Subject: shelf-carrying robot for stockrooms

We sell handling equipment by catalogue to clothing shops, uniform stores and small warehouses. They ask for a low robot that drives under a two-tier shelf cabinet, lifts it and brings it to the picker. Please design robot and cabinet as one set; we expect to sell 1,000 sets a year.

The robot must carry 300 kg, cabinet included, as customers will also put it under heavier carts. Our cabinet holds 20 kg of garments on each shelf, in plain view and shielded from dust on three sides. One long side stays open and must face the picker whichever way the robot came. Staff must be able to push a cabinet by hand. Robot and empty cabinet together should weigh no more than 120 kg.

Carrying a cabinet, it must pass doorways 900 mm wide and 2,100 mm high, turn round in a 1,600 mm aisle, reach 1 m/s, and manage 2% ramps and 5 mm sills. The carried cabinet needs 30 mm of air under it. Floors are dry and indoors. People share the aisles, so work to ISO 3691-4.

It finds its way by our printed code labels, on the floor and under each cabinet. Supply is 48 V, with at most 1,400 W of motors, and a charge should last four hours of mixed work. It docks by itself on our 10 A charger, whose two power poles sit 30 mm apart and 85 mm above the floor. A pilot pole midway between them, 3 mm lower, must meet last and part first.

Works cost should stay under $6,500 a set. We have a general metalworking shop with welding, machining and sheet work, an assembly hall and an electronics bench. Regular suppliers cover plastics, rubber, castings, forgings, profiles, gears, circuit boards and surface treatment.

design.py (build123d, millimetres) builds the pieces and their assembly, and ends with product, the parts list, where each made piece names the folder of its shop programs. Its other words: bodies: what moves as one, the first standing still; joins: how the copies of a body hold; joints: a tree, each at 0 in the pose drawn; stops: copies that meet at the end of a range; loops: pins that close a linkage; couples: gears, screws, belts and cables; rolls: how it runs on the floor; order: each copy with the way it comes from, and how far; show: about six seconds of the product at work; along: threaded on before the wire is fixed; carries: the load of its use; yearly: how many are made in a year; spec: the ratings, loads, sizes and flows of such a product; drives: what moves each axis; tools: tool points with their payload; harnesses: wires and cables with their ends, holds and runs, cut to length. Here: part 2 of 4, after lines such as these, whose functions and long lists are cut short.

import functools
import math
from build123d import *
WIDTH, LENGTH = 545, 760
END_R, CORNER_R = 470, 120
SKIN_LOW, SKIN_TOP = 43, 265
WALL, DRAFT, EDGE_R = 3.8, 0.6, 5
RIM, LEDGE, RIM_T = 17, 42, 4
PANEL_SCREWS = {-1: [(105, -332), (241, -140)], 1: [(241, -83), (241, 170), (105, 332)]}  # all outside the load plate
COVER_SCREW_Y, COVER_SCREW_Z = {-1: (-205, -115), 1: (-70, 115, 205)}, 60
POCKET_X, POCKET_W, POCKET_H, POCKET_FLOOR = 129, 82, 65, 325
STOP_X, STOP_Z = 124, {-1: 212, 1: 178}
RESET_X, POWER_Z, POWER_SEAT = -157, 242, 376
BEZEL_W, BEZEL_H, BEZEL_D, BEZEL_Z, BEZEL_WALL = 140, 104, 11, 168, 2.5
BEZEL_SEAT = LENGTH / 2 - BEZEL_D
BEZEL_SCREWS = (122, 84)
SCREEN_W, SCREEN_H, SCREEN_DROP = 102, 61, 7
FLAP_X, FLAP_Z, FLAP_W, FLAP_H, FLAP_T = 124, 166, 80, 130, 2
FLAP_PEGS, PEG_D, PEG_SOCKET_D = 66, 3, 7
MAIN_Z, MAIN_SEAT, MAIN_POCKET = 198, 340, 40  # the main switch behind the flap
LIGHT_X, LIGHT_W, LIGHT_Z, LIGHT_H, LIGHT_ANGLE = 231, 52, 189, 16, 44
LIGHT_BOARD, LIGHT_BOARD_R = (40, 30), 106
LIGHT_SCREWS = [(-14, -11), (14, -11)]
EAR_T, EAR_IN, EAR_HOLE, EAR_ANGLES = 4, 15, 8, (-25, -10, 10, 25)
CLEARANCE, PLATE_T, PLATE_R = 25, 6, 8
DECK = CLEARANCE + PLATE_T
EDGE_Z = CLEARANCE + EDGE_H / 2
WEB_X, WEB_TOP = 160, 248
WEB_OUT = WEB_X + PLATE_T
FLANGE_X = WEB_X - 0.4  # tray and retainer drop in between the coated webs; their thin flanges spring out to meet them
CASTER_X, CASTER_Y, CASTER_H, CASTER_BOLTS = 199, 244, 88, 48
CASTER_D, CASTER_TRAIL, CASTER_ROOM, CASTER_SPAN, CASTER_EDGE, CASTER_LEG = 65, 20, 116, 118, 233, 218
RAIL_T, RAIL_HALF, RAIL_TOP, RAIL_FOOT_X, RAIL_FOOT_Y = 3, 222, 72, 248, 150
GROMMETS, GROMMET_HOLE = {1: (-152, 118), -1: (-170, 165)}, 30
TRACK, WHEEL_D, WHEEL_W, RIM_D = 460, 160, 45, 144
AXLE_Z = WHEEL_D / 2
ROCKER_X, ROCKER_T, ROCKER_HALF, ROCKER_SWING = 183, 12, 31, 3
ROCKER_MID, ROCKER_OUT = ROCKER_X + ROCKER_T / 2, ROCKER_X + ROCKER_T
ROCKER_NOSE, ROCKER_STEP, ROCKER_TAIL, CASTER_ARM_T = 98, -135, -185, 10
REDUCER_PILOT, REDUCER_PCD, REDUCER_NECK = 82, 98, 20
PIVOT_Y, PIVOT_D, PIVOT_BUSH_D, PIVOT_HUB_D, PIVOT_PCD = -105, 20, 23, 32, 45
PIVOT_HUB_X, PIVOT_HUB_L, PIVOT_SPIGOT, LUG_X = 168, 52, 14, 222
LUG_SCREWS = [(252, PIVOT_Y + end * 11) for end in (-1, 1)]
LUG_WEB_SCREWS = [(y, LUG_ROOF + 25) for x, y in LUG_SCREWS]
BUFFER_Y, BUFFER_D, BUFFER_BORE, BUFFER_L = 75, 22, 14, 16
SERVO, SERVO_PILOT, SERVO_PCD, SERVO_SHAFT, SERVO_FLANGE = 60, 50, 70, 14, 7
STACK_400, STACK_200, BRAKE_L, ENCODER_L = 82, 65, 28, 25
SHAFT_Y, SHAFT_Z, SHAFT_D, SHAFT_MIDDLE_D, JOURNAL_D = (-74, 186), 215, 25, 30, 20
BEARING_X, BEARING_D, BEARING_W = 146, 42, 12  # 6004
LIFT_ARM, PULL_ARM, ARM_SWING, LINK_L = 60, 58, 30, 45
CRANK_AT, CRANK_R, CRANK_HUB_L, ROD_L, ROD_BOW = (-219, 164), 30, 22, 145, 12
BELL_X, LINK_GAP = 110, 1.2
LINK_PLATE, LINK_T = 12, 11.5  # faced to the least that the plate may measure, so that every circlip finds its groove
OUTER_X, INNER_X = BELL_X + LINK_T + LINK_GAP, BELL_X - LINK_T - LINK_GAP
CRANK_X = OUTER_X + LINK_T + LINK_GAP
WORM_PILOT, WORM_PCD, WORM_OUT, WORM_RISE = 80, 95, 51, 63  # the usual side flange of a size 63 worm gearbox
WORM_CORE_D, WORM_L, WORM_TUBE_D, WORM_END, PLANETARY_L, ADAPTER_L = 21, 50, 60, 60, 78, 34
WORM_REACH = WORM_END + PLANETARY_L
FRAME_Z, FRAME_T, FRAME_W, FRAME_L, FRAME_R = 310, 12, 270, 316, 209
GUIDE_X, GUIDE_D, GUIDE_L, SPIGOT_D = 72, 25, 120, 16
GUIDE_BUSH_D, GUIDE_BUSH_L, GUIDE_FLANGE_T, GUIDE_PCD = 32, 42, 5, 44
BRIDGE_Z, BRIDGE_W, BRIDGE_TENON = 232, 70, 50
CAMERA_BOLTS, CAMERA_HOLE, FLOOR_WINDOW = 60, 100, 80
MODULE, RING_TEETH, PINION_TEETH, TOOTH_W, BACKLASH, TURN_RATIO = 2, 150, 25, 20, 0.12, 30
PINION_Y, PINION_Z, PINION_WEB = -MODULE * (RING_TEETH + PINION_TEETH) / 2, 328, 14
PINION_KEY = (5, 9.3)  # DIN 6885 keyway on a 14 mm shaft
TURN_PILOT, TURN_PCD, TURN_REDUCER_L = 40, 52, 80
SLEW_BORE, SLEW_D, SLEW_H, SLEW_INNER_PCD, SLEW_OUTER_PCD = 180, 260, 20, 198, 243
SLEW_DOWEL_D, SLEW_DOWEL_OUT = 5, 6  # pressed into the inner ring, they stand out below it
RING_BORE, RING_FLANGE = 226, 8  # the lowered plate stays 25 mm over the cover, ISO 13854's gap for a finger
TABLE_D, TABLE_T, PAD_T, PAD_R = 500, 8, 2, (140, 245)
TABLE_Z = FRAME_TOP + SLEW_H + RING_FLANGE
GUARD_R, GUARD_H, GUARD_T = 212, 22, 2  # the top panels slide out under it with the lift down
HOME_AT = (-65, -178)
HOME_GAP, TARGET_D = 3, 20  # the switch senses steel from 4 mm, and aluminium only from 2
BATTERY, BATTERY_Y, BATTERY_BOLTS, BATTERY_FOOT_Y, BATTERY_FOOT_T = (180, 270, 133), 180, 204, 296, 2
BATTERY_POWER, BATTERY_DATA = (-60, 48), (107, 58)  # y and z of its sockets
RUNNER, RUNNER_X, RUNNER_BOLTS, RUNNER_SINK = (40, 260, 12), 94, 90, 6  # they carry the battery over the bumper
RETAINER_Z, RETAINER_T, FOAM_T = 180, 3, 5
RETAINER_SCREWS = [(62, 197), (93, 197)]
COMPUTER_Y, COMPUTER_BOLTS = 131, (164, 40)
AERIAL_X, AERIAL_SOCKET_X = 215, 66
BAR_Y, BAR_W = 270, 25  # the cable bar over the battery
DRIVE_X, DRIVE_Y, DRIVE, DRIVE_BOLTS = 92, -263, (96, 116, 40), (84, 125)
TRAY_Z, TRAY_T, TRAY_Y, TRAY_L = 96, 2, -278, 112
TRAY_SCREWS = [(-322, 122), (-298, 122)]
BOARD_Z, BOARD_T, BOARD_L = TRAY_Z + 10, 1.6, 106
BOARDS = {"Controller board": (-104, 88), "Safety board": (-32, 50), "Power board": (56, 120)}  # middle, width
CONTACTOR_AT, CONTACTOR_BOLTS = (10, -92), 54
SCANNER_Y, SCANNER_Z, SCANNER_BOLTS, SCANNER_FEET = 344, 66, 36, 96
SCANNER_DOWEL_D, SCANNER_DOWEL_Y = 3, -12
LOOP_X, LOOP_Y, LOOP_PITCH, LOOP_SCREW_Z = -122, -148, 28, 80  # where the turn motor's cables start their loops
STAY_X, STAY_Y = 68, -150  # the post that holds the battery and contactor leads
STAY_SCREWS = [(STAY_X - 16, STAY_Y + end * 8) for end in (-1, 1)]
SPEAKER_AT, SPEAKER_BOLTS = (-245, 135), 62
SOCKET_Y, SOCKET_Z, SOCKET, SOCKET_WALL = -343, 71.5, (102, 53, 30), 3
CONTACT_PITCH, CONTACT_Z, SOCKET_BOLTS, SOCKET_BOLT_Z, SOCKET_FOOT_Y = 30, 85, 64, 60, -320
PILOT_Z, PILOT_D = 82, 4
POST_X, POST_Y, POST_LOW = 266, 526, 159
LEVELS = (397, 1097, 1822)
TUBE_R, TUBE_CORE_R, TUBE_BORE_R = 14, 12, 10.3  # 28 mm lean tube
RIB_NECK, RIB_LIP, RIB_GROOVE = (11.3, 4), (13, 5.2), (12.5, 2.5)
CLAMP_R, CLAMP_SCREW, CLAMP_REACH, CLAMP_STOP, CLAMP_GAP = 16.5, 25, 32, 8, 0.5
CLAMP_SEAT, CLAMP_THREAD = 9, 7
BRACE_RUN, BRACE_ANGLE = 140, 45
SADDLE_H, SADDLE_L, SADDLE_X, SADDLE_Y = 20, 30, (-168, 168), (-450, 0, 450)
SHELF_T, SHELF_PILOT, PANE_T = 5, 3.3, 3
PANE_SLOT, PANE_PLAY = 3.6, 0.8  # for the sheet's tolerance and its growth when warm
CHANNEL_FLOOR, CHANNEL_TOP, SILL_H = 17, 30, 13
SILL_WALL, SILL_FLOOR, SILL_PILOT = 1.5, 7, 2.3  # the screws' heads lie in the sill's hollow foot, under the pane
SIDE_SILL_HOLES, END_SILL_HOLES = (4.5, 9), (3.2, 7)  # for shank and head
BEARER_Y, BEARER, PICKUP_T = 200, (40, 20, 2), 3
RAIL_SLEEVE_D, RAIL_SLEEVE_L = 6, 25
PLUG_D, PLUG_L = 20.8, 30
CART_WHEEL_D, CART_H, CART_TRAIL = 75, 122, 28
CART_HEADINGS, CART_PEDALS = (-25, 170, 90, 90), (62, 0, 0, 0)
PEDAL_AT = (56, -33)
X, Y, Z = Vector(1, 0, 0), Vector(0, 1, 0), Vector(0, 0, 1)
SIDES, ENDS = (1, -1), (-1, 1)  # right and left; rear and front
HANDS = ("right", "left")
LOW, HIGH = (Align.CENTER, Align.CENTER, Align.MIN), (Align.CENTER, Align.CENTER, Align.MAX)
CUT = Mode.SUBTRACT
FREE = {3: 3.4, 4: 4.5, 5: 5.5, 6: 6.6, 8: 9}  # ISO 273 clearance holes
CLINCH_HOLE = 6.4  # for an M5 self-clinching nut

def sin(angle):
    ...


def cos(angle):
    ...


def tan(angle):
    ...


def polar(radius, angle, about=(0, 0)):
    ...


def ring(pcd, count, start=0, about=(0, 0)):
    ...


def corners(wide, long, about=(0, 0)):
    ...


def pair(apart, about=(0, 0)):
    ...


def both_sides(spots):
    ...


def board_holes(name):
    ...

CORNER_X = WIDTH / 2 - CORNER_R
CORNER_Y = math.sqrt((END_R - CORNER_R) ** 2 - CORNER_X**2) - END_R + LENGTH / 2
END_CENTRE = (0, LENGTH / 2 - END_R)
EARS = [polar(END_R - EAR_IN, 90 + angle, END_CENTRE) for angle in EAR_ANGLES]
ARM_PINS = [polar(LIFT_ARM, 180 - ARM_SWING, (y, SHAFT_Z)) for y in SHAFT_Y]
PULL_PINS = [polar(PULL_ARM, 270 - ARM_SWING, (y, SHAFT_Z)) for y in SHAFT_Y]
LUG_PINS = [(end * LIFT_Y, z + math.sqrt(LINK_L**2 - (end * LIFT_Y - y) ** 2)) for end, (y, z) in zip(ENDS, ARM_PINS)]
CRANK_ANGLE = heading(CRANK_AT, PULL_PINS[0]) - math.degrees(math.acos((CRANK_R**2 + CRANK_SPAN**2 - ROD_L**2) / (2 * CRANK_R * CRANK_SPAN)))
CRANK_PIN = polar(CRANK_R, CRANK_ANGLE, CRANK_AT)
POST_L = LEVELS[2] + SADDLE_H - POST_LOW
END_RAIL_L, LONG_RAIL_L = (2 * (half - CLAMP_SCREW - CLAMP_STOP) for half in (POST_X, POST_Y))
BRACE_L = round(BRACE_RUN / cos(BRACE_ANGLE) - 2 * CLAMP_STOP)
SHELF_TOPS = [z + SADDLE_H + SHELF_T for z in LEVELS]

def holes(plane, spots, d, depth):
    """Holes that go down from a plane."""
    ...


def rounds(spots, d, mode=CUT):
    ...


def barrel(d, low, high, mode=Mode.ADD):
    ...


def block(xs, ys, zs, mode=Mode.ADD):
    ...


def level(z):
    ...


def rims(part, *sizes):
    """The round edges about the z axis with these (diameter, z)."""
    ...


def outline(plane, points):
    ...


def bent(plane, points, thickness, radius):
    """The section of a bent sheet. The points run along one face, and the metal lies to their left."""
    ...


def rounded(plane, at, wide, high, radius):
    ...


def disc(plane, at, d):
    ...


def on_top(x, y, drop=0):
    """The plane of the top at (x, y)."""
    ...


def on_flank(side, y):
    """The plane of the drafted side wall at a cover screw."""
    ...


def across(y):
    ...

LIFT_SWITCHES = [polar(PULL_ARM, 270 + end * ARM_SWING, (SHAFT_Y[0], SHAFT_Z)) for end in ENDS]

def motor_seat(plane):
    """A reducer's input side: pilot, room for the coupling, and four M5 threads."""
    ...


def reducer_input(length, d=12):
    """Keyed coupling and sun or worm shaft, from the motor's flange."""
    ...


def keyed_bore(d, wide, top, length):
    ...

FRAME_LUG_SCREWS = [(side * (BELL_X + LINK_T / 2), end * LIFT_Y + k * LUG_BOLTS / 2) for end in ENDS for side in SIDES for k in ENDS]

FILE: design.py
def make_bridge():
    """Welded in: its shoulders space the webs at the height of the bearings."""
    with BuildPart() as bridge:
        with BuildSketch():
            Rectangle(2 * WEB_X, BRIDGE_W)
            Rectangle(2 * WEB_OUT, BRIDGE_TENON)
            rounds(pair(CAMERA_BOLTS), FREE[4])
            for at in pair(2 * GUIDE_X):
                rounds([at], GUIDE_BUSH_D)  # H7
                rounds(ring(GUIDE_PCD, 4, 45, at), 5)
        extrude(amount=PLATE_T)
    return bridge.part


# ---------------------------------------------------------------- turntable


def gear(teeth, z):
    """Involute spur teeth of 20 degrees, with a tooth on +x."""
    pitch = MODULE * teeth / 2
    base, root, tip = pitch * cos(20), pitch - 1.25 * MODULE, pitch + MODULE
    involute = lambda r: math.degrees(math.sqrt((r / base) ** 2 - 1) - math.acos(base / r)) if r > base else 0
    half = lambda r: 90 / teeth - math.degrees(BACKLASH / 2 / pitch) + involute(pitch) - involute(r)
    radii = (max(base, root), pitch, tip)
    edges = []
    for k in range(teeth):
        at = 360 * k / teeth
        for way in ENDS:
            edges.append(Edge.make_three_point_arc(*(polar(r, at + way * half(r)) for r in radii)))
            if base > root:
                edges.append(Edge.make_line(polar(root, at + way * half(root)), polar(base, at + way * half(root))))
        edges.append(Edge.make_three_point_arc(*(polar(tip, at + way * half(tip)) for way in (-1, 0, 1))))
        edges.append(Edge.make_line(polar(root, at + half(root)), polar(root, at + 360 / teeth - half(root))))
    return level(z) * Face(Wire(edges))


def make_gear_ring():
    with BuildPart() as wheel:
        extrude(gear(RING_TEETH, -TOOTH_W), TOOTH_W, dir=Z)
        bore = [(0, 0), (0, -TOOTH_W), (SLEW_D / 2 + 0.8, -TOOTH_W), (SLEW_D / 2, 0.8 - TOOTH_W), (SLEW_D / 2, -RING_FLANGE), (RING_BORE / 2, -RING_FLANGE), (RING_BORE / 2, 0)]
        revolve(outline(Plane.XZ, bore), Axis.Z, mode=CUT)
        holes(Plane.XY, ring(SLEW_OUTER_PCD, 8, 22.5), FREE[8], RING_FLANGE)
    return wheel.part


def make_pinion():
    with BuildPart() as pinion:
        extrude(gear(PINION_TEETH, 0), TOOTH_W, dir=Z)
        keyed_bore(SERVO_SHAFT, *PINION_KEY, TOOTH_W)
        barrel(24, PINION_WEB, TOOTH_W, CUT)
    return pinion.part


def make_turn_reducer_head():
    with BuildPart() as head:
        barrel(64, -24, 0)
        chamfer(rims(head, (64, -24), (64, 0)), 0.8)
        barrel(TURN_PILOT - 0.04, 0, 3)
        barrel(17.1, -24, 3, CUT)
        holes(Plane.XY, ring(TURN_PCD, 4, 45), 5, 12)
    return head.part


def make_turn_reducer_housing():
    with BuildPart() as housing:
        barrel(SERVO - 1, -TURN_REDUCER_L, -24)
        extrude(rounded(level(-TURN_REDUCER_L), (0, 0), SERVO, SERVO, 4), 12)
        motor_seat(Plane((0, 0, -TURN_REDUCER_L), X, -Z))
        barrel(12.2, -TURN_REDUCER_L, -24, CUT)
        barrel(40.4, -34.4, -24, CUT)
    return housing.part


def make_turn_reducer_input():
    return reducer_input(TURN_REDUCER_L - 34.5)


def make_turn_reducer_output():
    shoulder = PINION_Z - FRAME_Z
    with BuildPart() as shaft:
        barrel(40, -34.2, -24.2)
        barrel(17, -25, shoulder)
        barrel(SERVO_SHAFT - 0.02, shoulder, shoulder + PINION_WEB - 0.5)
        holes(level(shoulder + PINION_WEB), [(0, 0)], 5, 13)
        with BuildSketch(Plane.YZ.offset(4)), Locations((0, shoulder + PINION_WEB / 2)):
            SlotCenterToCenter(PINION_WEB, PINION_KEY[0], rotation=90)
        extrude(amount=5, mode=CUT)
    return shaft.part


def make_slewing_inner_ring():
    with BuildPart() as inner:
        barrel(216, 0, SLEW_H - 3)
        barrel(226, 7, 13)
        barrel(SLEW_BORE, 0, SLEW_H, CUT)
        holes(level(SLEW_H), ring(SLEW_INNER_PCD, 8, 22.5), FREE[6], SLEW_H)
        holes(level(SLEW_H), ring(SLEW_INNER_PCD, 2, 90), SLEW_DOWEL_D, SLEW_H)  # H7, for ISO 2338 m6 dowels
    return inner.part


def make_slewing_outer_ring():
    with BuildPart() as outer:
        barrel(SLEW_D - 0.02, 3, SLEW_H)
        barrel(217, 3, SLEW_H, CUT)
        barrel(226.2, 6.9, 13.1, CUT)
        holes(level(SLEW_H), ring(SLEW_OUTER_PCD, 8, 22.5), 8, SLEW_H)
    return outer.part


def make_load_plate():
    with BuildPart() as plate:
        barrel(TABLE_D, 0, TABLE_T)
        barrel(CAMERA_HOLE, 0, TABLE_T, CUT)
        with Locations(level(TABLE_T)), Locations(*ring(SLEW_OUTER_PCD, 8, 22.5)):
            CounterSinkHole(FREE[8] / 2, 9, counter_sink_angle=90)
        holes(level(TABLE_T), [HOME_AT], TARGET_D, TABLE_T)  # the home switch's target
    return plate.part


def make_gear_guard():
    with BuildPart() as guard:
        barrel(2 * GUARD_R, -GUARD_H, 0)
        barrel(2 * (GUARD_R - GUARD_T), -GUARD_H, 0, CUT)
    return guard.part


def make_gear_cover():
    """Lies on the lift frame and shuts the guard from below."""
    with BuildPart() as sheet:
        with BuildSketch() as flat:
            Circle(GUARD_R - 2 * GUARD_T)
            Circle(SLEW_D / 2 + 2, mode=CUT)
            with Locations((0, PINION_Y - 20)):
                SlotCenterToCenter(40, 64, rotation=90, mode=CUT)  # here the frame shuts it
            fillet([v for v in flat.vertices() if v.Y < PINION_Y - 10], 3)
            rounds([HOME_AT], 29)
            rounds(FRAME_LUG_SCREWS, FREE[6])
        extrude(amount=GUARD_T)
    return sheet.part


def make_home_target():
    with BuildPart() as slug:
        barrel(TARGET_D + 0.06, 0, TABLE_T)
        chamfer(rims(slug, (TARGET_D, TABLE_T)), 0.6)
    return slug.part


def make_plate_pad():
    with BuildPart() as pad:
        with BuildSketch() as flat:
            Polygon((8, 0), polar(TABLE_D, -30, (8, 0)), polar(TABLE_D, 30, (8, 0)), align=None)
            with Locations(Rot(0, 0, 180)):
                Circle(PAD_R[1], mode=Mode.INTERSECT)
                Circle(PAD_R[0], mode=CUT)
            fillet(flat.vertices(), 6)
        extrude(amount=PAD_T)
    return pad.part


# ---------------------------------------------------------------- electrics

STANDOFFS = [(BOARDS[name][0] + x, TRAY_Y + y) for name in BOARDS for x, y in board_holes(name)]


def make_board_tray():
    with BuildPart() as tray:
        extrude(bent(across(TRAY_Y), [(-FLANGE_X, 131), (-FLANGE_X, TRAY_Z), (FLANGE_X, TRAY_Z), (FLANGE_X, 131)], TRAY_T, TRAY_T), TRAY_L / 2, both=True)
        block((-WEB_X, WEB_X), (-288, 0), (112, 140), CUT)
        holes(Plane.YZ.offset(WEB_X), TRAY_SCREWS, FREE[5], 2 * WEB_X)
        holes(level(TRAY_Z + TRAY_T), STANDOFFS, 4.2, TRAY_T)
    return tray.part


def circuit_board(wide, long, screws, hole):
    with BuildPart() as board:
        with BuildSketch():
            Rectangle(wide, long)
            rounds(screws, hole)
        extrude(amount=BOARD_T)
    return board.part


def tray_board(name):
    return circuit_board(BOARDS[name][1], BOARD_L, board_holes(name), 3.2)


def make_controller_board():
    return tray_board("Controller board")


def make_safety_board():
    return tray_board("Safety board")


def make_power_board():
    return tray_board("Power board")


def make_light_board():
    return circuit_board(*LIGHT_BOARD, LIGHT_SCREWS, 2.5)


def make_battery():
    """With the front cover, the scanner and its own two screws off, it is drawn forward by its grip, along the runners and over the bumper."""
    wide, long, high = BATTERY
    foot = (0, BATTERY_FOOT_Y - BATTERY_Y)
    with BuildPart() as pack:
        extrude(rounded(Plane.XY, (0, 0), wide, long, 6), high)
        chamfer(pack.edges().group_by(Axis.Z)[-1], 2)
        extrude(rounded(Plane.XY, foot, BATTERY_BOLTS + 18, 26, 5), BATTERY_FOOT_T)
        holes(level(BATTERY_FOOT_T), pair(BATTERY_BOLTS, foot), FREE[6], BATTERY_FOOT_T)
        extrude(rounded(across(long / 2), (0, high - 42), 100, 30, 6), 24, mode=CUT)  # sunk grip
        extrude(rounded(across(long / 2 - 4), (0, high - 30), 100, 40, 6), 20, mode=CUT)
        extrude(rounded(Plane.YZ.offset(wide / 2), BATTERY_POWER, 20, 12, 1), 3)  # XT60 power socket
        extrude(rounded(Plane.YZ.offset(-wide / 2), BATTERY_DATA, 14, 8, 1), -3)  # CAN socket
    return pack.part


def make_battery_runner():
    x, top = BATTERY_BOLTS / 2 - RUNNER_X, level(RUNNER[2])
    with BuildPart() as runner:
        Box(*RUNNER, align=LOW)
        holes(top, [(x, end * (BATTERY_FOOT_Y - BATTERY_Y)) for end in ENDS], FREE[6], RUNNER[2])
        with Locations(top), Locations(*((x, end * RUNNER_BOLTS / 2) for end in ENDS)):
            CounterBoreHole(FREE[6] / 2, 5.5, RUNNER_SINK)
    return runner.part


def make_cable_bar():
    """It passes behind the front stop button, whose wires come away with the cover."""
    with BuildPart() as bar:
        Box(2 * WEB_OUT, BAR_W, RAIL_T, align=LOW)
        extrude(rounded(Plane.XY, (STOP_X, -BAR_W / 2), 68, 2 * BAR_W, 8), RAIL_T)
        extrude(rounded(Plane.XY, (STOP_X, BAR_W / 2), 38, 74, 6), RAIL_T, mode=CUT)
    return bar.part


def make_battery_retainer():
    with BuildPart() as retainer:
        extrude(bent(across(50), [(-FLANGE_X, 206), (-FLANGE_X, RETAINER_Z), (FLANGE_X, RETAINER_Z), (FLANGE_X, 206)], RETAINER_T, RETAINER_T), 55, dir=Y)
        extrude(rounded(level(RETAINER_Z), (0, COMPUTER_Y - 10), BATTERY[0], 84, 6), RETAINER_T)
        holes(Plane.YZ.offset(WEB_X), RETAINER_SCREWS, FREE[5], 2 * WEB_X)
        holes(level(RETAINER_Z + RETAINER_T), corners(*COMPUTER_BOLTS, (0, COMPUTER_Y)), 3, RETAINER_T)
    return retainer.part


def make_battery_pad():
    with BuildPart() as pad:
        extrude(rounded(Plane.XY, (0, 0), 60, 15, 4), FOAM_T)  # soft EPDM sponge, 40 kPa at a fifth: it presses on the battery with 36 N
    return pad.part


def make_navigation_computer():
    with BuildPart() as computer:
        extrude(rounded(Plane.XY, (0, 0), 150, 62, 3), 30)
        with Locations((0, 0, 30)), GridLocations(8, 0, 12, 1):
            Box(4, 62, 10, mode=CUT)  # fins
        extrude(rounded(Plane.XY, (0, 0), COMPUTER_BOLTS[0] + 12, 54, 3), 2.5)
        holes(level(2.5), corners(*COMPUTER_BOLTS), FREE[3], 2.5)
        for x, end in ((-15, -1), (15, -1), (45, 1), (-45, 1)):
            block((x - 7, x + 7), (end * 31, end * 33), (4, 12))  # sockets
        for at in pair(2 * AERIAL_SOCKET_X, (0, 8)):
            extrude(disc(across(33), at, 6.35), 2)  # SMA sockets
    return computer.part


def make_radio_aerial():
    """One stands outside each web, behind the plastic of the cover's front corner."""
    with BuildPart() as aerial:
        barrel(5, -PLATE_T, 0)
        barrel(16, 0, 16)
        barrel(9, 16, 100)
        fillet(rims(aerial, (9, 100)), 3)
    return aerial.part


DRIVE_SOCKETS = {"wheel power": (22, 15), "wheel encoder": (-22, 15), "aux power": (14, 31), "aux encoder": (-14, 31)}  # x, z on the front
DRIVE_INLETS = {"supply": (-28, 50), "bus in": (0, 50), "bus out": (28, 50)}  # x, y on the top

def make_servo_drive():
    wide, long, high = DRIVE
    with BuildPart() as drive:
        extrude(rounded(Plane.XY, (0, 0), wide, long, 3), high)
        extrude(rounded(Plane.XY, (0, 0), wide, DRIVE_BOLTS[1] + 9, 3), 4)
        holes(level(4), corners(*DRIVE_BOLTS), FREE[4], 4)
        with Locations((0, -20, high)), GridLocations(8, 0, 9, 1):
            Box(3, 50, 3, mode=CUT)  # vents
        for x, z in DRIVE_SOCKETS.values():
            block((x - 9, x + 9), (long / 2, long / 2 + 1), (z - 6, z + 6))
        for x, y in DRIVE_INLETS.values():
            block((x - 10, x + 10), (y - 4, y + 4), (high, high + 1))
    return drive.part


def make_contactor():
    with BuildPart() as contactor:
        with BuildSketch():
            SlotOverall(CONTACTOR_BOLTS + 14, 16)
            rounds(pair(CONTACTOR_BOLTS), FREE[5])
        extrude(amount=4)
        barrel(40, 0, 50)
        fillet(rims(contactor, (40, 50)), 2)
        with Locations(level(50)), Locations(*pair(20)):
            Cylinder(5, 3, align=LOW)
            Cylinder(2.5, 11, align=LOW)  # M5 terminal studs
        block((-1, 1), (-16, 16), (50, 61))
    return contactor.part


def make_code_camera():
    with BuildPart() as camera:
        extrude(rounded(Plane.XY, (0, 0), 42, 42, 3), 22)
        extrude(rounded(Plane.XY, (0, 0), CAMERA_BOLTS + 12, 16, 5), 3)
        holes(level(3), pair(CAMERA_BOLTS), FREE[4], 3)
        barrel(46, 22, 36)
        holes(level(36), [(0, 0)], 18, 6)  # lens
        holes(level(36), ring(32, 10), 5, 2)  # ring of lamps
    return camera.part


def make_camera_window():
    with BuildPart() as window:
        barrel(44, 36, 38)
    return window.part


def make_laser_scanner():
    with BuildPart() as scanner:
        extrude(rounded(Plane.XY, (0, 0), 50, 50, 5), 36)
        with Locations((0, 0, 36)):
            Cone(23, 20, 34, align=LOW)
        fillet(scanner.edges().sort_by(Axis.Z)[-1], 3)
        holes(level(8), pair(SCANNER_BOLTS), 3, 8)
    return scanner.part


def make_scanner_bracket():
    high, foot = SCANNER_Z - DECK - TRAY_T, SCANNER_FEET / 2 + 9
    with BuildPart() as bracket:
        extrude(bent(Plane.XZ, [(-foot, 0), (-32, 0), (-32, high), (32, high), (32, 0), (foot, 0)], TRAY_T, TRAY_T), 20, both=True)
        holes(level(high + TRAY_T), pair(SCANNER_BOLTS), FREE[3], TRAY_T)
        holes(level(TRAY_T), pair(SCANNER_FEET), FREE[5], TRAY_T)
        holes(level(TRAY_T), pair(SCANNER_FEET, (0, SCANNER_DOWEL_Y)), SCANNER_DOWEL_D + 0.1, TRAY_T)
    return bracket.part


def make_speaker():
    with BuildPart() as speaker:
        with BuildSketch():
            SlotOverall(SPEAKER_BOLTS + 12, 14)
            rounds(pair(SPEAKER_BOLTS), FREE[4])
        extrude(amount=4)
        barrel(50, 0, 24)
        with Locations((0, 0, 24)):
            Cone(8, 21, 6, align=HIGH, mode=CUT)
    return speaker.part


def socket_room():
    wide, high, deep = SOCKET
    with BuildPart() as room:
        extrude(rounded(level(SOCKET_WALL), (0, 0), wide - 2 * SOCKET_WALL, high - 2 * SOCKET_WALL, 2), deep - SOCKET_WALL, taper=-1)
        with Locations(*pair(CONTACT_PITCH, (0, CONTACT_Z - SOCKET_Z))):
            Cylinder(3.1, SOCKET_WALL, align=LOW)
        with Locations((0, PILOT_Z - SOCKET_Z)):
            Cylinder(PILOT_D / 2 + 0.1, SOCKET_WALL, align=LOW)
        with Locations(*pair(SOCKET_BOLTS, (0, SOCKET_BOLT_Z - SOCKET_Z))):
            Cylinder(FREE[5] / 2, SOCKET_WALL, align=LOW)
    return room.part


def make_charging_socket():
    """A cup that opens toward +z and guides the charger's plug onto the contacts."""
    wide, high, deep = SOCKET
    with BuildPart() as cup:
        extrude(rounded(Plane.XY, (0, 0), wide, high, 5), deep, taper=-1)
        add(socket_room(), mode=CUT)
    return cup.part


def make_charging_contact():
    with BuildPart() as contact:
        barrel(11, 0, 14)
        barrel(6, -16, 0)
        chamfer(rims(contact, (11, 14)), 2)
        chamfer(rims(contact, (6, -16)), 0.7)
        barrel(6, -2, 0, CUT)
        barrel(4.6, -2, 0)  # thread relief
    return contact.part


def make_pilot_contact():
    """Shorter than the power contacts: it meets last and parts first, and the charger gives current only while it is met."""
    with BuildPart() as contact:
        barrel(6, 0, 9)
        barrel(PILOT_D, -12, 0)
        chamfer(rims(contact, (6, 9)), 1.5)
        chamfer(rims(contact, (PILOT_D, -12)), 0.5)
        barrel(PILOT_D, -2, 0, CUT)
        barrel(3, -2, 0)  # thread relief
    return contact.part


def make_socket_bracket():
    with BuildPart() as bracket:
        extrude(bent(Plane.YZ, [(SOCKET_Y, SOCKET_BOLT_Z + 10), (SOCKET_Y, DECK), (SOCKET_FOOT_Y + 10, DECK)], RAIL_T, RAIL_T), SOCKET_BOLTS / 2 + 10, both=True)
        holes(across(SOCKET_Y), pair(SOCKET_BOLTS, (0, SOCKET_BOLT_Z)), CLINCH_HOLE, RAIL_T)
        holes(level(DECK + RAIL_T), pair(SOCKET_BOLTS, (0, SOCKET_FOOT_Y)), FREE[5], RAIL_T)
    return bracket.part


def make_screen_module():
    """In the bezel's frame: z = 0 is the floor of the cover's recess."""
    with BuildPart() as module:
        extrude(rounded(level(-WALL), (0, 0), BEZEL_SCREWS[0] + 9, BEZEL_SCREWS[1] + 9, 3), -2)
        holes(Plane.XY, corners(*BEZEL_SCREWS), FREE[3], 10)
        extrude(rounded(level(-WALL), (0, -SCREEN_DROP), SCREEN_W + 7, SCREEN_H + 9, 1), BEZEL_D - BEZEL_WALL + WALL - 1.2)
        block((-48, -32), (16, 24), (-WALL - 9, -WALL - 2))  # socket
    return module.part


def make_screen_glass():
    with BuildPart() as glass:
        extrude(rounded(level(BEZEL_D - BEZEL_WALL - 1.2), (0, -SCREEN_DROP), SCREEN_W + 6, SCREEN_H + 8, 1), 1.1)
    return glass.part


def make_stop_button_body():
    with BuildPart() as body:
        barrel(29.5, 0, 11)
        fillet(rims(body, (29.5, 11)), 1.2)
        barrel(22, -13, 0)
        barrel(18.3, 5, 11, CUT)
    return body.part


def make_stop_button_head():
    with BuildPart() as head:
        barrel(32, 20, 37)
        fillet(rims(head, (32, 37)), 7)
        barrel(18, 10, 20)
    return head.part


def make_stop_button_contacts():
    with BuildPart() as contacts:
        extrude(rounded(level(-13), (0, 0), 29.5, 29.5, 2), -6)
        with Locations((0, 0, -19)), GridLocations(10, 0, 2, 1):
            Box(9.7, 38, 28, align=HIGH)
    return contacts.part


def make_push_button_body():
    with BuildPart() as body:
        barrel(18, 0, 2)
        chamfer(rims(body, (18, 2)), 0.8)
        barrel(16, -15, 0)
        barrel(14, -26, -15)
        barrel(12.2, -3, 2, CUT)
    return body.part


def make_push_button_cap():
    with BuildPart() as cap:
        barrel(12, -0.5, 2.3)
    return cap.part


def proximity_switch(d, length):
    """The sensing face is z = 0."""
    with BuildPart() as switch:
        barrel(d, 8 - length, 0)
        barrel(d - 2, -length, 8 - length)
        chamfer(rims(switch, (d, 0), (d - 2, -length)), 0.8)
    return switch.part


def make_lift_switch():
    return proximity_switch(12, 55)


def make_home_switch():
    return proximity_switch(18, 62)


def make_grommet():
    with BuildPart() as grommet:
        barrel(GROMMET_HOLE, 0, PLATE_T)
        barrel(GROMMET_HOLE + 5, PLATE_T, PLATE_T + 2)
        barrel(GROMMET_HOLE + 2, -2, 0)
        barrel(GROMMET_HOLE - 5, -2, PLATE_T + 2, CUT)
    return grommet.part


def make_cable_bracket():
    foot = TRAY_T - WEB_X
    with BuildPart() as bracket:
        extrude(bent(across(LOOP_Y), [(foot, 70), (foot, TRAY_Z), (LOOP_X, TRAY_Z), (LOOP_X, 126)], TRAY_T, TRAY_T), 25, both=True)
        fillet(bracket.edges().filter_by(Axis.X).group_by(Axis.Z)[-1], 3)
        holes(Plane.YZ.offset(foot), pair(LOOP_PITCH, (LOOP_Y, LOOP_SCREW_Z)), FREE[5], TRAY_T)
    return bracket.part


def make_cable_stay():
    with BuildPart() as stay:
        extrude(bent(across(STAY_Y), [(STAY_X - 26, DECK), (STAY_X, DECK), (STAY_X, 136)], TRAY_T, TRAY_T), 16, both=True)
        fillet(stay.edges().filter_by(Axis.X).group_by(Axis.Z)[-1], 3)
        holes(level(DECK + TRAY_T), STAY_SCREWS, FREE[5], TRAY_T)
    return stay.part


def make_tie_mount():
    with BuildPart() as mount:
        extrude(rounded(Plane.XY, (0, 0), 19, 19, 2), 1.5)
        block((-5, 5), (-3, 3), (1.5, 5))
        block((-2.6, 2.6), (-3, 3), (1.5, 3.5), CUT)
    return mount.part


# ---------------------------------------------------------------- cabinet


def mirrored(points):
    """A closed outline from its upper half."""
    return [*points, *((x, -y) for x, y in reversed(points))]


def tube_section():
    with BuildSketch() as section:
        Circle(TUBE_CORE_R)
        with PolarLocations(0, 4):
            Polygon(*mirrored([(TUBE_BORE_R, RIB_NECK[1]), RIB_NECK, RIB_LIP, (TUBE_R + 1, RIB_LIP[1]), (TUBE_R + 1, RIB_GROOVE[1]), RIB_GROOVE])[::-1], align=None)
        Circle(TUBE_R, mode=Mode.INTERSECT)
        Circle(TUBE_BORE_R, mode=CUT)
    return section.sketch


def tube(length, saddles=(), bolts=0):
    """Along z about its middle; a rail's top is +y."""
    with BuildPart() as piece:
        extrude(tube_section(), length / 2, both=True)
        top = Plane((0, TUBE_R, 0), Z, Y)
        if saddles:
            holes(top, [(at, 0) for at in saddles], SHELF_PILOT, 6)
        if bolts:
            holes(top, pair(2 * bolts), FREE[4], 2 * TUBE_R)
            holes(top, pair(2 * bolts), RAIL_SLEEVE_D + 0.2, 6)
    return piece.part


def make_post():
    with BuildPart() as post:
        add(tube(POST_L))
        barrel(PLUG_D, -POST_L / 2, PLUG_L + 2 - POST_L / 2, CUT)  # reamed for the plug
    return post.part


def make_end_rail():
    return tube(END_RAIL_L)


def make_top_end_rail():
    return tube(END_RAIL_L, SADDLE_X)


def make_long_rail():
    return tube(LONG_RAIL_L, SADDLE_Y)


def make_base_rail():
    return tube(LONG_RAIL_L, SADDLE_Y, BEARER_Y)


def make_knee_brace():
    return tube(BRACE_L)


def elbow(radius, angle):
    """A round bar that leaves along +x and turns by the angle at the clamp's screw."""
    mitre = Plane((CLAMP_SCREW, 0, 0), Z, (*polar(1, angle / 2), 0))
    with BuildPart() as branch:
        extrude(disc(Plane((CLAMP_SCREW, 0, 0), -Z, (*polar(1, angle), 0)), (0, 0), 2 * radius), 40, both=True)
        if angle:
            split(bisect_by=mitre, keep=Keep.TOP)
    if not angle:
        return branch.part
    with BuildPart() as bar:
        extrude(disc(Plane((0, 0, 0), -Z, X), (0, 0), 2 * radius), 40)
        split(bisect_by=mitre, keep=Keep.BOTTOM)
        add(branch.part)
    return bar.part


def clamp_outside(angle):
    mouth = Plane((*polar(CLAMP_REACH, angle, (CLAMP_SCREW, 0)), 0), z_dir=(*polar(cos(2), angle), sin(2)))
    with BuildPart() as body:
        add(elbow(CLAMP_R, angle))
        extrude(outline(Plane.XZ, [(11.5, CLAMP_GAP), (80, CLAMP_GAP), (80, 18), (22, 18), (11.8, 8)]), 60, both=True, mode=Mode.INTERSECT)
        split(bisect_by=mouth, keep=Keep.BOTTOM)
    return body.part


def clamp_room(angle):
    with BuildPart() as room:
        add(elbow(TUBE_R, angle))
        extrude(outline(Plane.XZ, [(18.6, 0), (80, 0), (80, 15), (24, 15), (19.2, 10)]), 60, both=True, mode=Mode.INTERSECT)
        with Locations((CLAMP_SCREW, 0, 0)):
            Cone(CLAMP_STOP - 0.8, CLAMP_STOP, 15, align=LOW, mode=CUT)  # the boss stops the tube
        extrude(outline(Plane.XZ, [(RIB_NECK[0], 0), (TUBE_R + 0.1, 0), (TUBE_R - 0.4, RIB_LIP[1]), RIB_LIP, RIB_NECK]), 20, both=True)  # jaw for the dovetail rib
    return room.part


def screw_way(tapped):
    with BuildPart() as hole, Locations((CLAMP_SCREW, 0, 0)):
        Cone(3.7, 3.3, CLAMP_THREAD if tapped else CLAMP_SEAT, align=LOW)
    return hole.part


def clamp_half(angle, tapped):
    with BuildPart() as half:
        add(clamp_outside(angle))
        add([clamp_room(angle), screw_way(tapped)], mode=CUT)
        with Locations((CLAMP_SCREW, 0, 0 if tapped else CLAMP_SEAT)):
            if tapped:
                Cylinder(3, 2 * CLAMP_R, align=LOW, mode=CUT)  # M6
            else:
                Cone(5.3, 5.6, 9, align=LOW, mode=CUT)
    return half.part


def make_tee_clamp():
    return clamp_half(0, tapped=False)


def make_tapped_tee_clamp():
    return clamp_half(0, tapped=True)


def make_angle_clamp():
    return clamp_half(-BRACE_ANGLE, tapped=False)


def make_tapped_angle_clamp():
    return clamp_half(BRACE_ANGLE, tapped=True)


def make_caster_plug():
    with BuildPart() as plug:
        barrel(PLUG_D + 0.06, 0, PLUG_L)
        barrel(12, 0, PLUG_L, CUT)  # M12 caster stem
        chamfer(rims(plug, (PLUG_D, PLUG_L)), 1)
    return plug.part


def saddle_section():
    with BuildSketch() as section:
        Circle(TUBE_R + 2)
        Rectangle(14, SADDLE_H, align=(Align.CENTER, Align.MIN))
        Circle(TUBE_R, mode=CUT)
        with Locations((0, -7)):
            Rectangle(40, 20, align=(Align.CENTER, Align.MAX), mode=CUT)
        fillet([v for v in section.vertices() if abs(v.Y) > 1], 0.5)
    return section.sketch


def make_saddle():
    with BuildPart() as saddle:
        extrude(saddle_section(), SADDLE_L / 2, both=True)
        holes(Plane((0, SADDLE_H, 0), Z, Y), [(0, 0)], FREE[4], 10)
    return saddle.part


def channel_section():
    """About the tube's axis: jaws for its rib, and a slot for the pane."""
    slot = PANE_SLOT / 2
    half = [(14.15, 5.4), (13, 5.4), (11.6, 4.4), (11.6, 6.8), (15.6, 6.8), (CHANNEL_FLOOR, slot + 1.5), (CHANNEL_TOP, slot + 1.5), (CHANNEL_TOP, slot), (CHANNEL_FLOOR, slot)]
    return outline(Plane.XY, mirrored(half)[::-1])


def sill_section():
    slot, foot = PANE_SLOT / 2, 6.5
    with BuildSketch() as section:
        Polygon(*mirrored([(0, foot), (SILL_FLOOR, foot), (SILL_FLOOR, slot + SILL_WALL), (SILL_H, slot + SILL_WALL), (SILL_H, slot), (SILL_FLOOR, slot)])[::-1], align=None)
        with Locations((SILL_FLOOR / 2, 0)):
            Rectangle(SILL_FLOOR - 2 * SILL_WALL, 2 * (foot - SILL_WALL), mode=CUT)
    return section.sketch


def strip(section, length):
    with BuildPart() as piece:
        extrude(section, length / 2, both=True)
    return piece.part


# From where to where the glazing stands
LOWER_CHANNEL = (SHELF_TOPS[0], LEVELS[1] - CHANNEL_FLOOR)
UPPER_CHANNEL = (LEVELS[1] + CLAMP_R, LEVELS[2] - CHANNEL_FLOOR)
LOWER_PANE = (SHELF_TOPS[0] + SILL_FLOOR, LEVELS[1] - CHANNEL_FLOOR - PANE_PLAY)
UPPER_END_PANE = (LEVELS[1] + CHANNEL_FLOOR, LEVELS[2] - CHANNEL_FLOOR - PANE_PLAY)
UPPER_SIDE_PANE = (SHELF_TOPS[1] + SILL_FLOOR, LEVELS[2] - CHANNEL_FLOOR - PANE_PLAY)


def make_lower_post_channel():
    return strip(channel_section(), LOWER_CHANNEL[1] - LOWER_CHANNEL[0])


def make_upper_post_channel():
    return strip(channel_section(), UPPER_CHANNEL[1] - UPPER_CHANNEL[0])


def make_end_channel():
    return strip(channel_section(), 2 * (POST_X - CLAMP_SCREW - CLAMP_REACH) - 0.5)


def make_side_channel():
    return strip(channel_section(), 2 * (POST_Y - CLAMP_SCREW - CLAMP_REACH) - 0.5)


def sill(half, screws, shank, head):
    top, spots = Plane((SILL_H, 0, 0), Z, X), [(at, 0) for at in screws]
    with BuildPart() as piece:
        extrude(sill_section(), half - CHANNEL_TOP - 0.5, both=True)
        holes(top, spots, shank, SILL_H)
        holes(top, spots, head, SILL_H - 2 * SILL_WALL)
    return piece.part


def make_end_sill():
    return sill(POST_X, SADDLE_X, *END_SILL_HOLES)


def make_side_sill():
    return sill(POST_Y, SADDLE_Y, *SIDE_SILL_HOLES)


def pane(half, span):
    with BuildPart() as sheet:
        extrude(rounded(Plane.XY, (0, 0), 2 * (half - CHANNEL_FLOOR - PANE_PLAY), span[1] - span[0], 2), PANE_T / 2, both=True)
    return sheet.part


def make_lower_end_pane():
    return pane(POST_X, LOWER_PANE)


def make_upper_end_pane():
    return pane(POST_X, UPPER_END_PANE)


def make_lower_side_pane():
    return pane(POST_Y, LOWER_PANE)


def make_upper_side_pane():
    return pane(POST_Y, UPPER_SIDE_PANE)


SHELF_SCREWS = [(x, y) for x in (POST_X, -POST_X, 0) for y in SADDLE_Y]
END_SCREWS = [(x, end * POST_Y) for end in ENDS for x in SADDLE_X]


def shelf(half_length, notch, screws, pilots=()):
    with BuildPart() as board:
        with BuildSketch() as flat:
            Rectangle(2 * (POST_X + TUBE_R), 2 * half_length)
            if notch:
                with Locations(*corners(2 * POST_X, 2 * POST_Y)):
                    Rectangle(2 * notch, 2 * notch, mode=CUT)
            fillet(flat.vertices(), 2)
            rounds(screws, 5.5)
            if pilots:
                rounds(pilots, SILL_PILOT)
        extrude(amount=SHELF_T)
    return board.part


def make_bottom_shelf():
    return shelf(POST_Y + TUBE_R, TUBE_R + 1, SHELF_SCREWS, END_SCREWS)


def make_middle_shelf():
    return shelf(POST_Y - 8, CHANNEL_TOP + 1, SHELF_SCREWS)


def make_roof():
    return shelf(POST_Y + TUBE_R, 0, SHELF_SCREWS + END_SCREWS)


def make_bearer():
    wide, high, wall = BEARER
    with BuildPart() as bearer:
        with BuildSketch(Plane.YZ):
            Rectangle(wide, high)
            Rectangle(wide - 2 * wall, high - 2 * wall, mode=CUT)
        extrude(amount=POST_X + TUBE_R, both=True)
        holes(level(high / 2), pair(2 * POST_X), 5, high)
    return bearer.part


def make_pickup_sheet():
    with BuildPart() as sheet:
        with BuildSketch():
            RectangleRounded(2 * (POST_X + TUBE_R), TABLE_D, 10)
            rounds(corners(2 * POST_X, 2 * BEARER_Y), FREE[4])
        extrude(amount=PICKUP_T)
    return sheet.part


def make_cart_caster_head():
    with BuildPart() as head:
        barrel(12, 0, 25)
        with BuildSketch():
            RegularPolygon(10.5, 6, major_radius=False)
        extrude(amount=-11)
        revolve(outline(Plane.XZ, [(0, -11), (0, -30), (9, -30), (9, -27), (6, -27), (6, -23), (29, -23), (29, -19), (26, -16), (20, -15), (17, -11)]), Axis.Z)
    return head.part


def make_cart_caster_fork():
    axle = (CART_TRAIL, CART_WHEEL_D / 2 - CART_H)
    side = [(-26, -26), (axle[0] - 11, axle[1] - 6), (axle[0] - 4, axle[1] - 13), (axle[0] + 7, axle[1] - 12), (axle[0] + 13, axle[1] - 3), (axle[0] + 15, -50), (62, -42), (62, -26)]
    with BuildPart() as fork:
        with BuildSketch(Plane.XZ) as cheek:
            Polygon(*side, align=None)
            fillet([v for v in cheek.vertices() if v.Y < -30], 6)
        extrude(amount=18, both=True)
        with Locations((0, 0, -26)):
            Cone(22, 29, 14, align=HIGH)
            Cone(19.5, 26.5, 14, align=HIGH, mode=CUT)
        block((-30, 70), (-15.5, 15.5), (-26, -CART_H), CUT)
        barrel(58, -26.5, -23.5)
        block((0, 48), (-18, 18), (-26.5, -23.5))
        barrel(12.4, -27, -23, CUT)
        extrude(disc(Plane.XZ, axle, 8), 22, both=True)
        extrude(disc(Plane.XZ, PEDAL_AT, 5), 19, both=True)
        for y in (-18, 22):
            with BuildSketch(across(y)), Locations(axle):
                RegularPolygon(6.5, 6, major_radius=False)
            extrude(amount=4)
    return fork.part


def make_cart_caster_pedal():
    with BuildPart() as pedal:
        extrude(bent(Plane.XZ, [(0, 3), (20, 3), (40, -6), (53, -3)], 3, 6), 15, both=True)
        extrude(disc(Plane.XZ, (0, 0), 11), 15, both=True)
        extrude(disc(Plane.XZ, (0, 0), 5), 15, both=True, mode=CUT)
    return pedal.part


def caster_wheel(d, wide, hub, crown):
    with BuildPart() as wheel:
        Cylinder(d / 2, wide)
        fillet(wheel.edges().filter_by(GeomType.CIRCLE), crown)
        for side in SIDES:
            with Locations((0, 0, side * wide / 2)):
                Cylinder(0.36 * d, 5, mode=CUT)
        Cylinder(9, hub)
        Cylinder(4.1, hub, mode=CUT)
    return wheel.part


def make_cart_caster_wheel():
    return caster_wheel(CART_WHEEL_D, 27, 30.6, 4)


# ---------------------------------------------------------------- standard parts


def hex_socket(z, flats, depth):
    with BuildSketch(level(z)) as socket:
        RegularPolygon(flats / 2, 6, major_radius=False)
    extrude(socket.sketch, -depth, mode=CUT)


@functools.cache
def make_cap_screw(d, length):  # ISO 4762
    head, flats = {3: (5.5, 2.5), 4: (7, 3), 5: (8.5, 4), 6: (10, 5), 8: (13, 6)}[d]
    with BuildPart() as screw:
        barrel(d, -length, 0)
        barrel(head, 0, d)
        chamfer(rims(screw, (head, d), (d, -length)), d / 12)
        hex_socket(d, flats, 0.55 * d)
    return screw.part


@functools.cache
def make_button_screw(d, length):  # ISO 7380
    head, flats = {4: (7.6, 2.5), 5: (9.5, 3), 6: (10.5, 4), 8: (14, 5)}[d]
    with BuildPart() as screw:
        barrel(d, -length, 0)
        barrel(head, 0, 0.55 * d)
        fillet(rims(screw, (head, 0.55 * d)), 0.45 * d)
        hex_socket(0.55 * d, flats, 0.35 * d)
    return screw.part


def make_sunk_screw(d, length):  # ISO 10642
    with BuildPart() as screw:
        barrel(d, -length, 0)
        Cone(d / 2, 1.12 * d, 0.62 * d, align=HIGH)
        hex_socket(0, 5, 3.5)
    return screw.part


def make_set_screw(d, length):  # ISO 4026
    with BuildPart() as screw:
        barrel(d, -length, 0)
        chamfer(rims(screw, (d, -length)), 1)
        hex_socket(0, d / 2, 3)
    return screw.part


def make_tapping_screw(d, length):
    with BuildPart() as screw:
        revolve(outline(Plane.XZ, [(0, -length), (0.1 * d, -length), (d / 2, 0.8 * d - length), (d / 2, 0), (0.95 * d, 0), (0.95 * d, 0.48 * d), (0.62 * d, 0.83 * d), (0, 0.83 * d)]), Axis.Z)
        with Locations((0, 0, 0.83 * d)), PolarLocations(0, 2, angular_range=180):
            Box(d, 0.2 * d, 0.9 * d, mode=CUT)
    return screw.part


@functools.cache
def make_nut(d, flats, high):
    with BuildPart() as nut:
        with BuildSketch():
            RegularPolygon(flats / 2, 6, major_radius=False)
            Circle(d / 2, mode=CUT)
        extrude(amount=high)
    return nut.part


def make_lock_nut(d, flats, hexagon, high):  # ISO 10511
    with BuildPart() as nut:
        add(make_nut(d, flats, hexagon))
        barrel(flats - 0.4, hexagon, high)
        barrel(d, 0, high, CUT)
    return nut.part


def make_headed_insert(thread, shank, length, head):
    """A clinch nut, a heat-set insert or a flanged spacer."""
    with BuildPart() as insert:
        barrel(shank, -length, 0)  # the knurl bites into the hole, and is drawn at its size
        barrel(head, 0, 2)
        barrel(thread, -length, 2, CUT)
    return insert.part


def make_collar(bore, d, high):
    """A washer, insert, standoff, ring nut or bearing ring; a negative height hangs under z = 0."""
    with BuildPart() as collar:
        with BuildSketch():
            Circle(d / 2)
            Circle(bore / 2, mode=CUT)
        extrude(amount=high)
    return collar.part


def make_flanged_bush(bore, d, length, flange):
    wall = (d - bore) / 2
    with BuildPart() as bush:
        barrel(d, wall - length, 0)
        barrel(flange, 0, wall)
        chamfer(rims(bush, (d, wall - length)), 0.3)
        barrel(bore, wall - length, wall, CUT)
    return bush.part


def make_circlip(groove, thick, wide, lug, eye, gap):  # DIN 471
    inner, apart = groove / 2, gap + 2 * eye
    with BuildPart() as clip:
        with BuildSketch() as flat:
            rounds([(0, 0.2 * wide)], groove + 1.6 * wide, Mode.ADD)
            with Locations(*pair(apart, (0, -0.6 * inner))):
                Rectangle(2 * eye, inner + lug, align=(Align.CENTER, Align.MAX))
            Circle(inner + lug, mode=Mode.INTERSECT)
            Circle(inner, mode=CUT)
            Rectangle(gap, groove, align=(Align.CENTER, Align.MAX), mode=CUT)
            fillet(flat.vertices(), 0.15 * wide)
            rounds(pair(apart, (0, -math.sqrt((inner + lug - eye) ** 2 - apart**2 / 4))), eye)
        extrude(amount=thick)
    return clip.part


def make_dowel(d, length):  # ISO 2338, m6
    with BuildPart() as dowel:
        barrel(d + 0.01, 0, length)
        chamfer(dowel.edges().filter_by(GeomType.CIRCLE), d / 10)
    return dowel.part


def make_square_key(wide, high, length):  # DIN 6885 B
    with BuildPart() as key:
        Box(length, wide, high, align=LOW)
    return key.part


def make_key(wide, high, length):  # DIN 6885 A
    with BuildPart() as key:
        with BuildSketch():
            SlotOverall(length, wide)
        extrude(amount=high)
    return key.part


# ---------------------------------------------------------------- where the copies stand

HERE, OVER = Location(), Rot(180, 0, 0)
HALF_TURN = [HERE, Rot(0, 0, 180)]


def facing(at, way, x_dir):
    return Plane(at, x_dir, way).location


def upright(x, at=(0, 0), angle=0):
    """A flat piece that stands along the robot."""
    return Plane.YZ.offset(x).location * Pos(*at) * Rot(0, 0, angle)


def beside(side, x, at=(0, 0), angle=0, thick=LINK_T):
    return upright(x if side > 0 else -x - thick, at, angle)


def outward(side, x, at):
    return facing((side * x, *at), side * X, -Y)


def inward(side, x, at):
    return facing((side * x, *at), -side * X, -Y)


def spread(frames, spots=((0, 0),), z=0, turn=HERE):
    return [frame * Pos(*at, z) * turn for frame in frames for at in spots]


def standing(spots, z, turn=HERE):
    return spread([HERE], spots, z, turn)


def behind_flap(x, z):
    """The y of the service flap's seat."""
    return END_R - LENGTH / 2 - math.sqrt((END_R - FLAP_T - (z - SKIN_LOW) * tan(DRAFT)) ** 2 - x**2)


def either_side(y):
    """For a piece of the right side that is symmetric about y."""
    return [HERE, Pos(0, 2 * y) * Rot(0, 0, 180)]


CASTERS = standing([(side * CASTER_X, end * CASTER_Y) for end in ENDS for side in SIDES], CASTER_H)
EDGES = [Pos(0, 0, EDGE_Z) * turn for turn in (OVER, HERE)]
AERIALS = standing(both_sides([(AERIAL_X, CASTER_Y)]), CASTER_H + PLATE_T)
AXLES = [outward(side, ROCKER_OUT, (0, AXLE_Z)) for side in SIDES]
WHEELS = [outward(side, (TRACK - WHEEL_W) / 2, (0, AXLE_Z)) for side in SIDES]
PIVOTS = [outward(side, PIVOT_HUB_X, (PIVOT_Y, AXLE_Z)) for side in SIDES]
WORM = upright(WEB_OUT, CRANK_AT)
CRANK = upright(CRANK_X, CRANK_AT, CRANK_ANGLE + 180)
TURN = Pos(0, PINION_Y, FRAME_Z)
PINION = Pos(0, PINION_Y, PINION_Z) * Rot(0, 0, 90)
MOTORS = [*spread(AXLES, z=-REDUCER_NECK), WORM * facing((WORM_REACH, WORM_RISE, WORM_OUT), -X, Z), TURN * Pos(0, 0, -TURN_REDUCER_L) * Rot(0, 0, 180)]
BRAKES = [motor * Pos(0, 0, -stack) for motor, stack in zip(MOTORS, (STACK_400, STACK_400, STACK_400, STACK_200))]
ENCODERS = spread(BRAKES, z=-BRAKE_L)
SHAFTS = [upright(0, (y, SHAFT_Z), -ARM_SWING) for y in SHAFT_Y]
BELLS = [shaft * Pos(0, 0, side * (BELL_X + LINK_T / 2)) for shaft in SHAFTS for side in SIDES]
BEARINGS = [outward(side, BEARING_X, (y, SHAFT_Z)) for y in SHAFT_Y for side in SIDES]
HOUSINGS = [inward(side, WEB_OUT, (y, SHAFT_Z)) for y in SHAFT_Y for side in SIDES]
LINK_EYES = [(side, at) for pins in (ARM_PINS, LUG_PINS) for at in pins for side in SIDES]
ROD_EYES = [(side, at) for side in SIDES for at in PULL_PINS]
PINS = [*(outward(side, BELL_X, at) for side, at in LINK_EYES), *(inward(side, BELL_X + LINK_T, at) for side, at in ROD_EYES[1:]), outward(1, OUTER_X - 0.1, CRANK_PIN)]
GUIDES = standing(pair(2 * GUIDE_X), BRIDGE_Z)
CAMERAS = [Pos(0, 0, BRIDGE_Z), Pos(0, 0, BRIDGE_Z - PLATE_T) * Rot(0, 180, 0)]
DRIVES = standing(both_sides([(DRIVE_X, DRIVE_Y)]), DECK)
SWITCHES = [inward(-1, BELL_X + LINK_T + 5, at) for at in LIFT_SWITCHES]
HOME = Pos(*HOME_AT, TABLE_Z - HOME_GAP)

SPEAKER = outward(-1, WEB_OUT, SPEAKER_AT)
PORT = facing((0, SOCKET_Y, SOCKET_Z), -Y, X)
CONTACTS = spread([PORT], pair(CONTACT_PITCH, (0, CONTACT_Z - SOCKET_Z)))
PILOT = PORT * Pos(0, PILOT_Z - SOCKET_Z)
BEZEL = facing((0, -BEZEL_SEAT, BEZEL_Z), -Y, X)
STOPS = [facing((end * STOP_X, end * POCKET_FLOOR, STOP_Z[end]), end * Y, -end * X) for end in ENDS]
BUTTONS = [facing((0, -POWER_SEAT, POWER_Z), -Y, X), facing((RESET_X, -POCKET_FLOOR, STOP_Z[-1]), -Y, X)]
MAIN_SWITCH = facing((FLAP_X, -MAIN_SEAT, MAIN_Z), -Y, X)
LENSES = [facing((side * CORNER_X, end * CORNER_Y, LIGHT_Z), Z, (side * sin(LIGHT_ANGLE), end * cos(LIGHT_ANGLE), 0)) for end in ENDS for side in SIDES]
LIGHTS = [lens * upright(LIGHT_BOARD_R - BOARD_T) for lens in LENSES]
COVER_SEATS = [on_flank(side, y).location for side in SIDES for end in ENDS for y in COVER_SCREW_Y[end]]
SOCKET_SEATS = spread([PORT], pair(SOCKET_BOLTS, (0, SOCKET_BOLT_Z - SOCKET_Z)))
PEG_SOCKETS = [facing((x, behind_flap(x + PEG_SOCKET_D / 2, z) + 0.1, z), -Y, X) for x, z in pair(FLAP_PEGS, (FLAP_X, FLAP_Z))]
PANEL_SEATS = [on_top(x, y).location for end in ENDS for x, y in both_sides(PANEL_SCREWS[end])]
REAR_SEATS = 2 * len(PANEL_SCREWS[-1])
# A tie mount: what it is stuck to, and its frame, with x along the bundle
MOUNTS = {
    **{f"trunk {n}": ("Left web-1", facing((-WEB_X, y, 142), X, Y)) for n, y in enumerate((-200, -75, 60, 200), 1)},
    "sensors": ("Left web-1", facing((-WEB_X, -228, 172), X, Y)),
    **{f"feed {n}": ("Right web-1", facing((WEB_X, y, 142), -X, Y)) for n, y in enumerate((40, -35), 1)},
    **{f"{hand} wheel": ("Base plate-1", facing((side * 102, -125, DECK), Z, Y)) for hand, side in zip(HANDS, SIDES)},
    "bus": ("Base plate-1", facing((0, -228, DECK), Z, X)),
    "nose": ("Base plate-1", facing((-128, 302, DECK), Z, Y)),
    **{name: ("Cable bracket-1", facing((LOOP_X, y, z), X, Z)) for name, (y, z) in zip(("turn power", "turn encoder"), pair(LOOP_PITCH, (LOOP_Y, 114)))},
    **{name: ("Cable bar-1", facing((x, BAR_Y, RETAINER_Z + RAIL_T), Z, along)) for name, x, along in (("left aerial", -145, X), ("crossing", -72, X), ("data", 48, Y), ("right aerial", 155, X))},
    "feed 3": ("Cable stay-1", facing((STAY_X, STAY_Y, 120), X, (0, *polar(1, -25)))),
    "fork": ("Cable stay-1", facing((STAY_X - TRAY_T, STAY_Y, 120), -X, (0, *polar(1, -50)))),
    "lift": ("Worm reducer housing-1", facing((WEB_OUT + WORM_OUT + SERVO / 2, CRANK_AT[0] + WORM_REACH - ADAPTER_L / 2, CRANK_AT[1] + WORM_RISE), X, Y)),
    **{f"ledge {n}": ("Rear cover-1", facing((*polar(END_R - 26, angle - 90, (0, END_R - LENGTH / 2)), SKIN_TOP - RIM_T), -Z, (*polar(1, angle), 0))) for n, angle in enumerate((4, 20), 1)},
    **{f"brow {n}": ("Front cover-1", on_top(*polar(END_R - 26, 90 + angle, END_CENTRE), RIM_T).location * Rot(0, 0, angle) * OVER) for n, angle in enumerate((0, 20), 1)},
}

POSTS = [(side, end) for end in ENDS for side in ENDS]
CART_HEADS = [Pos(side * POST_X, end * POST_Y, POST_LOW) for side, end in POSTS]
CART_FORKS = [head * Rot(0, 0, angle) for head, angle in zip(CART_HEADS, CART_HEADINGS)]
END_RAILS = [facing((0, end * POST_Y, z), X, Y) for z in LEVELS for end in ENDS]
LONG_RAILS = [facing((x, 0, z), Y, -X) for z in LEVELS for x in (POST_X, -POST_X, 0)]
SADDLES = [rail * Pos(0, 0, at) for rails, spots in ((LONG_RAILS, SADDLE_Y), (END_RAILS[4:], SADDLE_X)) for rail in rails for at in spots]
SILL_RAILS = (0, 3)  # the long rails whose shelf screws also hold a side sill
BEARER_BOLTS = corners(2 * POST_X, 2 * BEARER_Y)
# A clamp: a point on the tube that it grips, the way its branch leaves, and the side of its screw's head or the way its brace leans. Two for each rail, then two for each brace.
TEES = [((side * POST_X, end * POST_Y, z), -side * X, -end * Y) for z in LEVELS for side, end in POSTS]
TEES += [((side * POST_X, end * POST_Y, z), -end * Y, side * X if side else Z) for z in LEVELS for side in (1, -1, 0) for end in ENDS]
KNEES = [
    knee
    for side, end in POSTS
    for knee in (((side * POST_X, end * POST_Y, LEVELS[0] - CLAMP_SCREW - BRACE_RUN), -side * X, Z), ((side * (POST_X - CLAMP_SCREW - BRACE_RUN), end * POST_Y, LEVELS[0]), -Z, side * X))
]
CLAMPS = [facing(at, head, branch) for at, branch, head in TEES] + [facing(at, lean.cross(branch), branch) for at, branch, lean in KNEES]


def post_channels(span):
    glazed = [(post, -post[0] * X) for post in POSTS] + [((1, end), -end * Y) for end in ENDS]
    return [facing((side * POST_X, end * POST_Y, sum(span) / 2), Z, way) for (side, end), way in glazed]


def end_panes(span):
    return [facing((0, end * POST_Y, sum(span) / 2), Y, X) for end in ENDS]


PLACES = {
    # Chassis
    "Base plate": [Pos(0, 0, CLEARANCE)],
    "Right web": [upright(WEB_X)],
    "Left web": [upright(-WEB_OUT)],
    "Caster bracket": [at * turn for at, turn in zip(CASTERS[2:], HALF_TURN)],
    "Cable bar": [Pos(0, BAR_Y, RETAINER_Z)],
    "Caster plate": CASTERS,
    "Caster fork": CASTERS,
    "Caster wheel": spread(CASTERS, [(0, -CASTER_TRAIL)], CASTER_D / 2 - CASTER_H, Rot(0, 90, 0)),
    "Caster screw": spread(CASTERS, corners(CASTER_BOLTS, CASTER_BOLTS), -4, OVER),
    "Cover rail": HALF_TURN,
    "Rail nut": spread(COVER_SEATS, z=-WALL - RAIL_T, turn=OVER),
    "Rail screw": standing(corners(2 * RAIL_FOOT_X, 2 * RAIL_FOOT_Y), DECK + RAIL_T),
    "Bumper rail": EDGES,
    "Tape switch": EDGES,
    "Bumper": HALF_TURN[::-1],
    "Bumper sleeve": spread(HALF_TURN[::-1], EARS, DECK + EAR_T),
    "Bumper screw": spread(HALF_TURN[::-1], EARS, DECK + EAR_T + 2),
    # Wheel units
    "Rocker": [beside(side, ROCKER_X, (0, AXLE_Z), thick=ROCKER_T) for side in SIDES],
    "Caster arm": [CASTERS[0], CASTERS[1] * Pos(0, 0, CASTER_ARM_T) * Rot(0, 180, 0)],
    "Rocker hub": PIVOTS,
    "Hub screw": spread(PIVOTS, ring(PIVOT_PCD, 4, 45), ROCKER_X - PIVOT_HUB_X - 8, OVER),
    "Pivot bush": [at * end for at in PIVOTS for end in (OVER, Pos(0, 0, PIVOT_HUB_L))],
    "Pivot pin": [inward(side, WEB_OUT, (PIVOT_Y, AXLE_Z)) for side in SIDES],
    "Pivot washer": [inward(side, WEB_X, (PIVOT_Y, AXLE_Z)) for side in SIDES],
    "Pivot screw": [inward(side, WEB_X - 4, (PIVOT_Y, AXLE_Z)) for side in SIDES],
    "Pivot lug": either_side(PIVOT_Y),
    "Lug screw": standing(both_sides(LUG_SCREWS), DECK + PLATE_T) + [outward(side, WEB_OUT + PLATE_T, at) for side in SIDES for at in LUG_WEB_SCREWS],
    "Stop pin": [outward(side, WEB_OUT, (BUFFER_Y, AXLE_Z)) for side in SIDES],
    "Stop sleeve": [outward(side, ROCKER_MID, (BUFFER_Y, AXLE_Z)) for side in SIDES],
    "Stop washer": [inward(side, WEB_X, (BUFFER_Y, AXLE_Z)) for side in SIDES],
    "Stop screw": [inward(side, WEB_X - 4, (BUFFER_Y, AXLE_Z)) for side in SIDES],
    "Hub reducer carrier": AXLES,
    "Hub reducer input": MOTORS[:2],
    "Hub reducer output": AXLES,
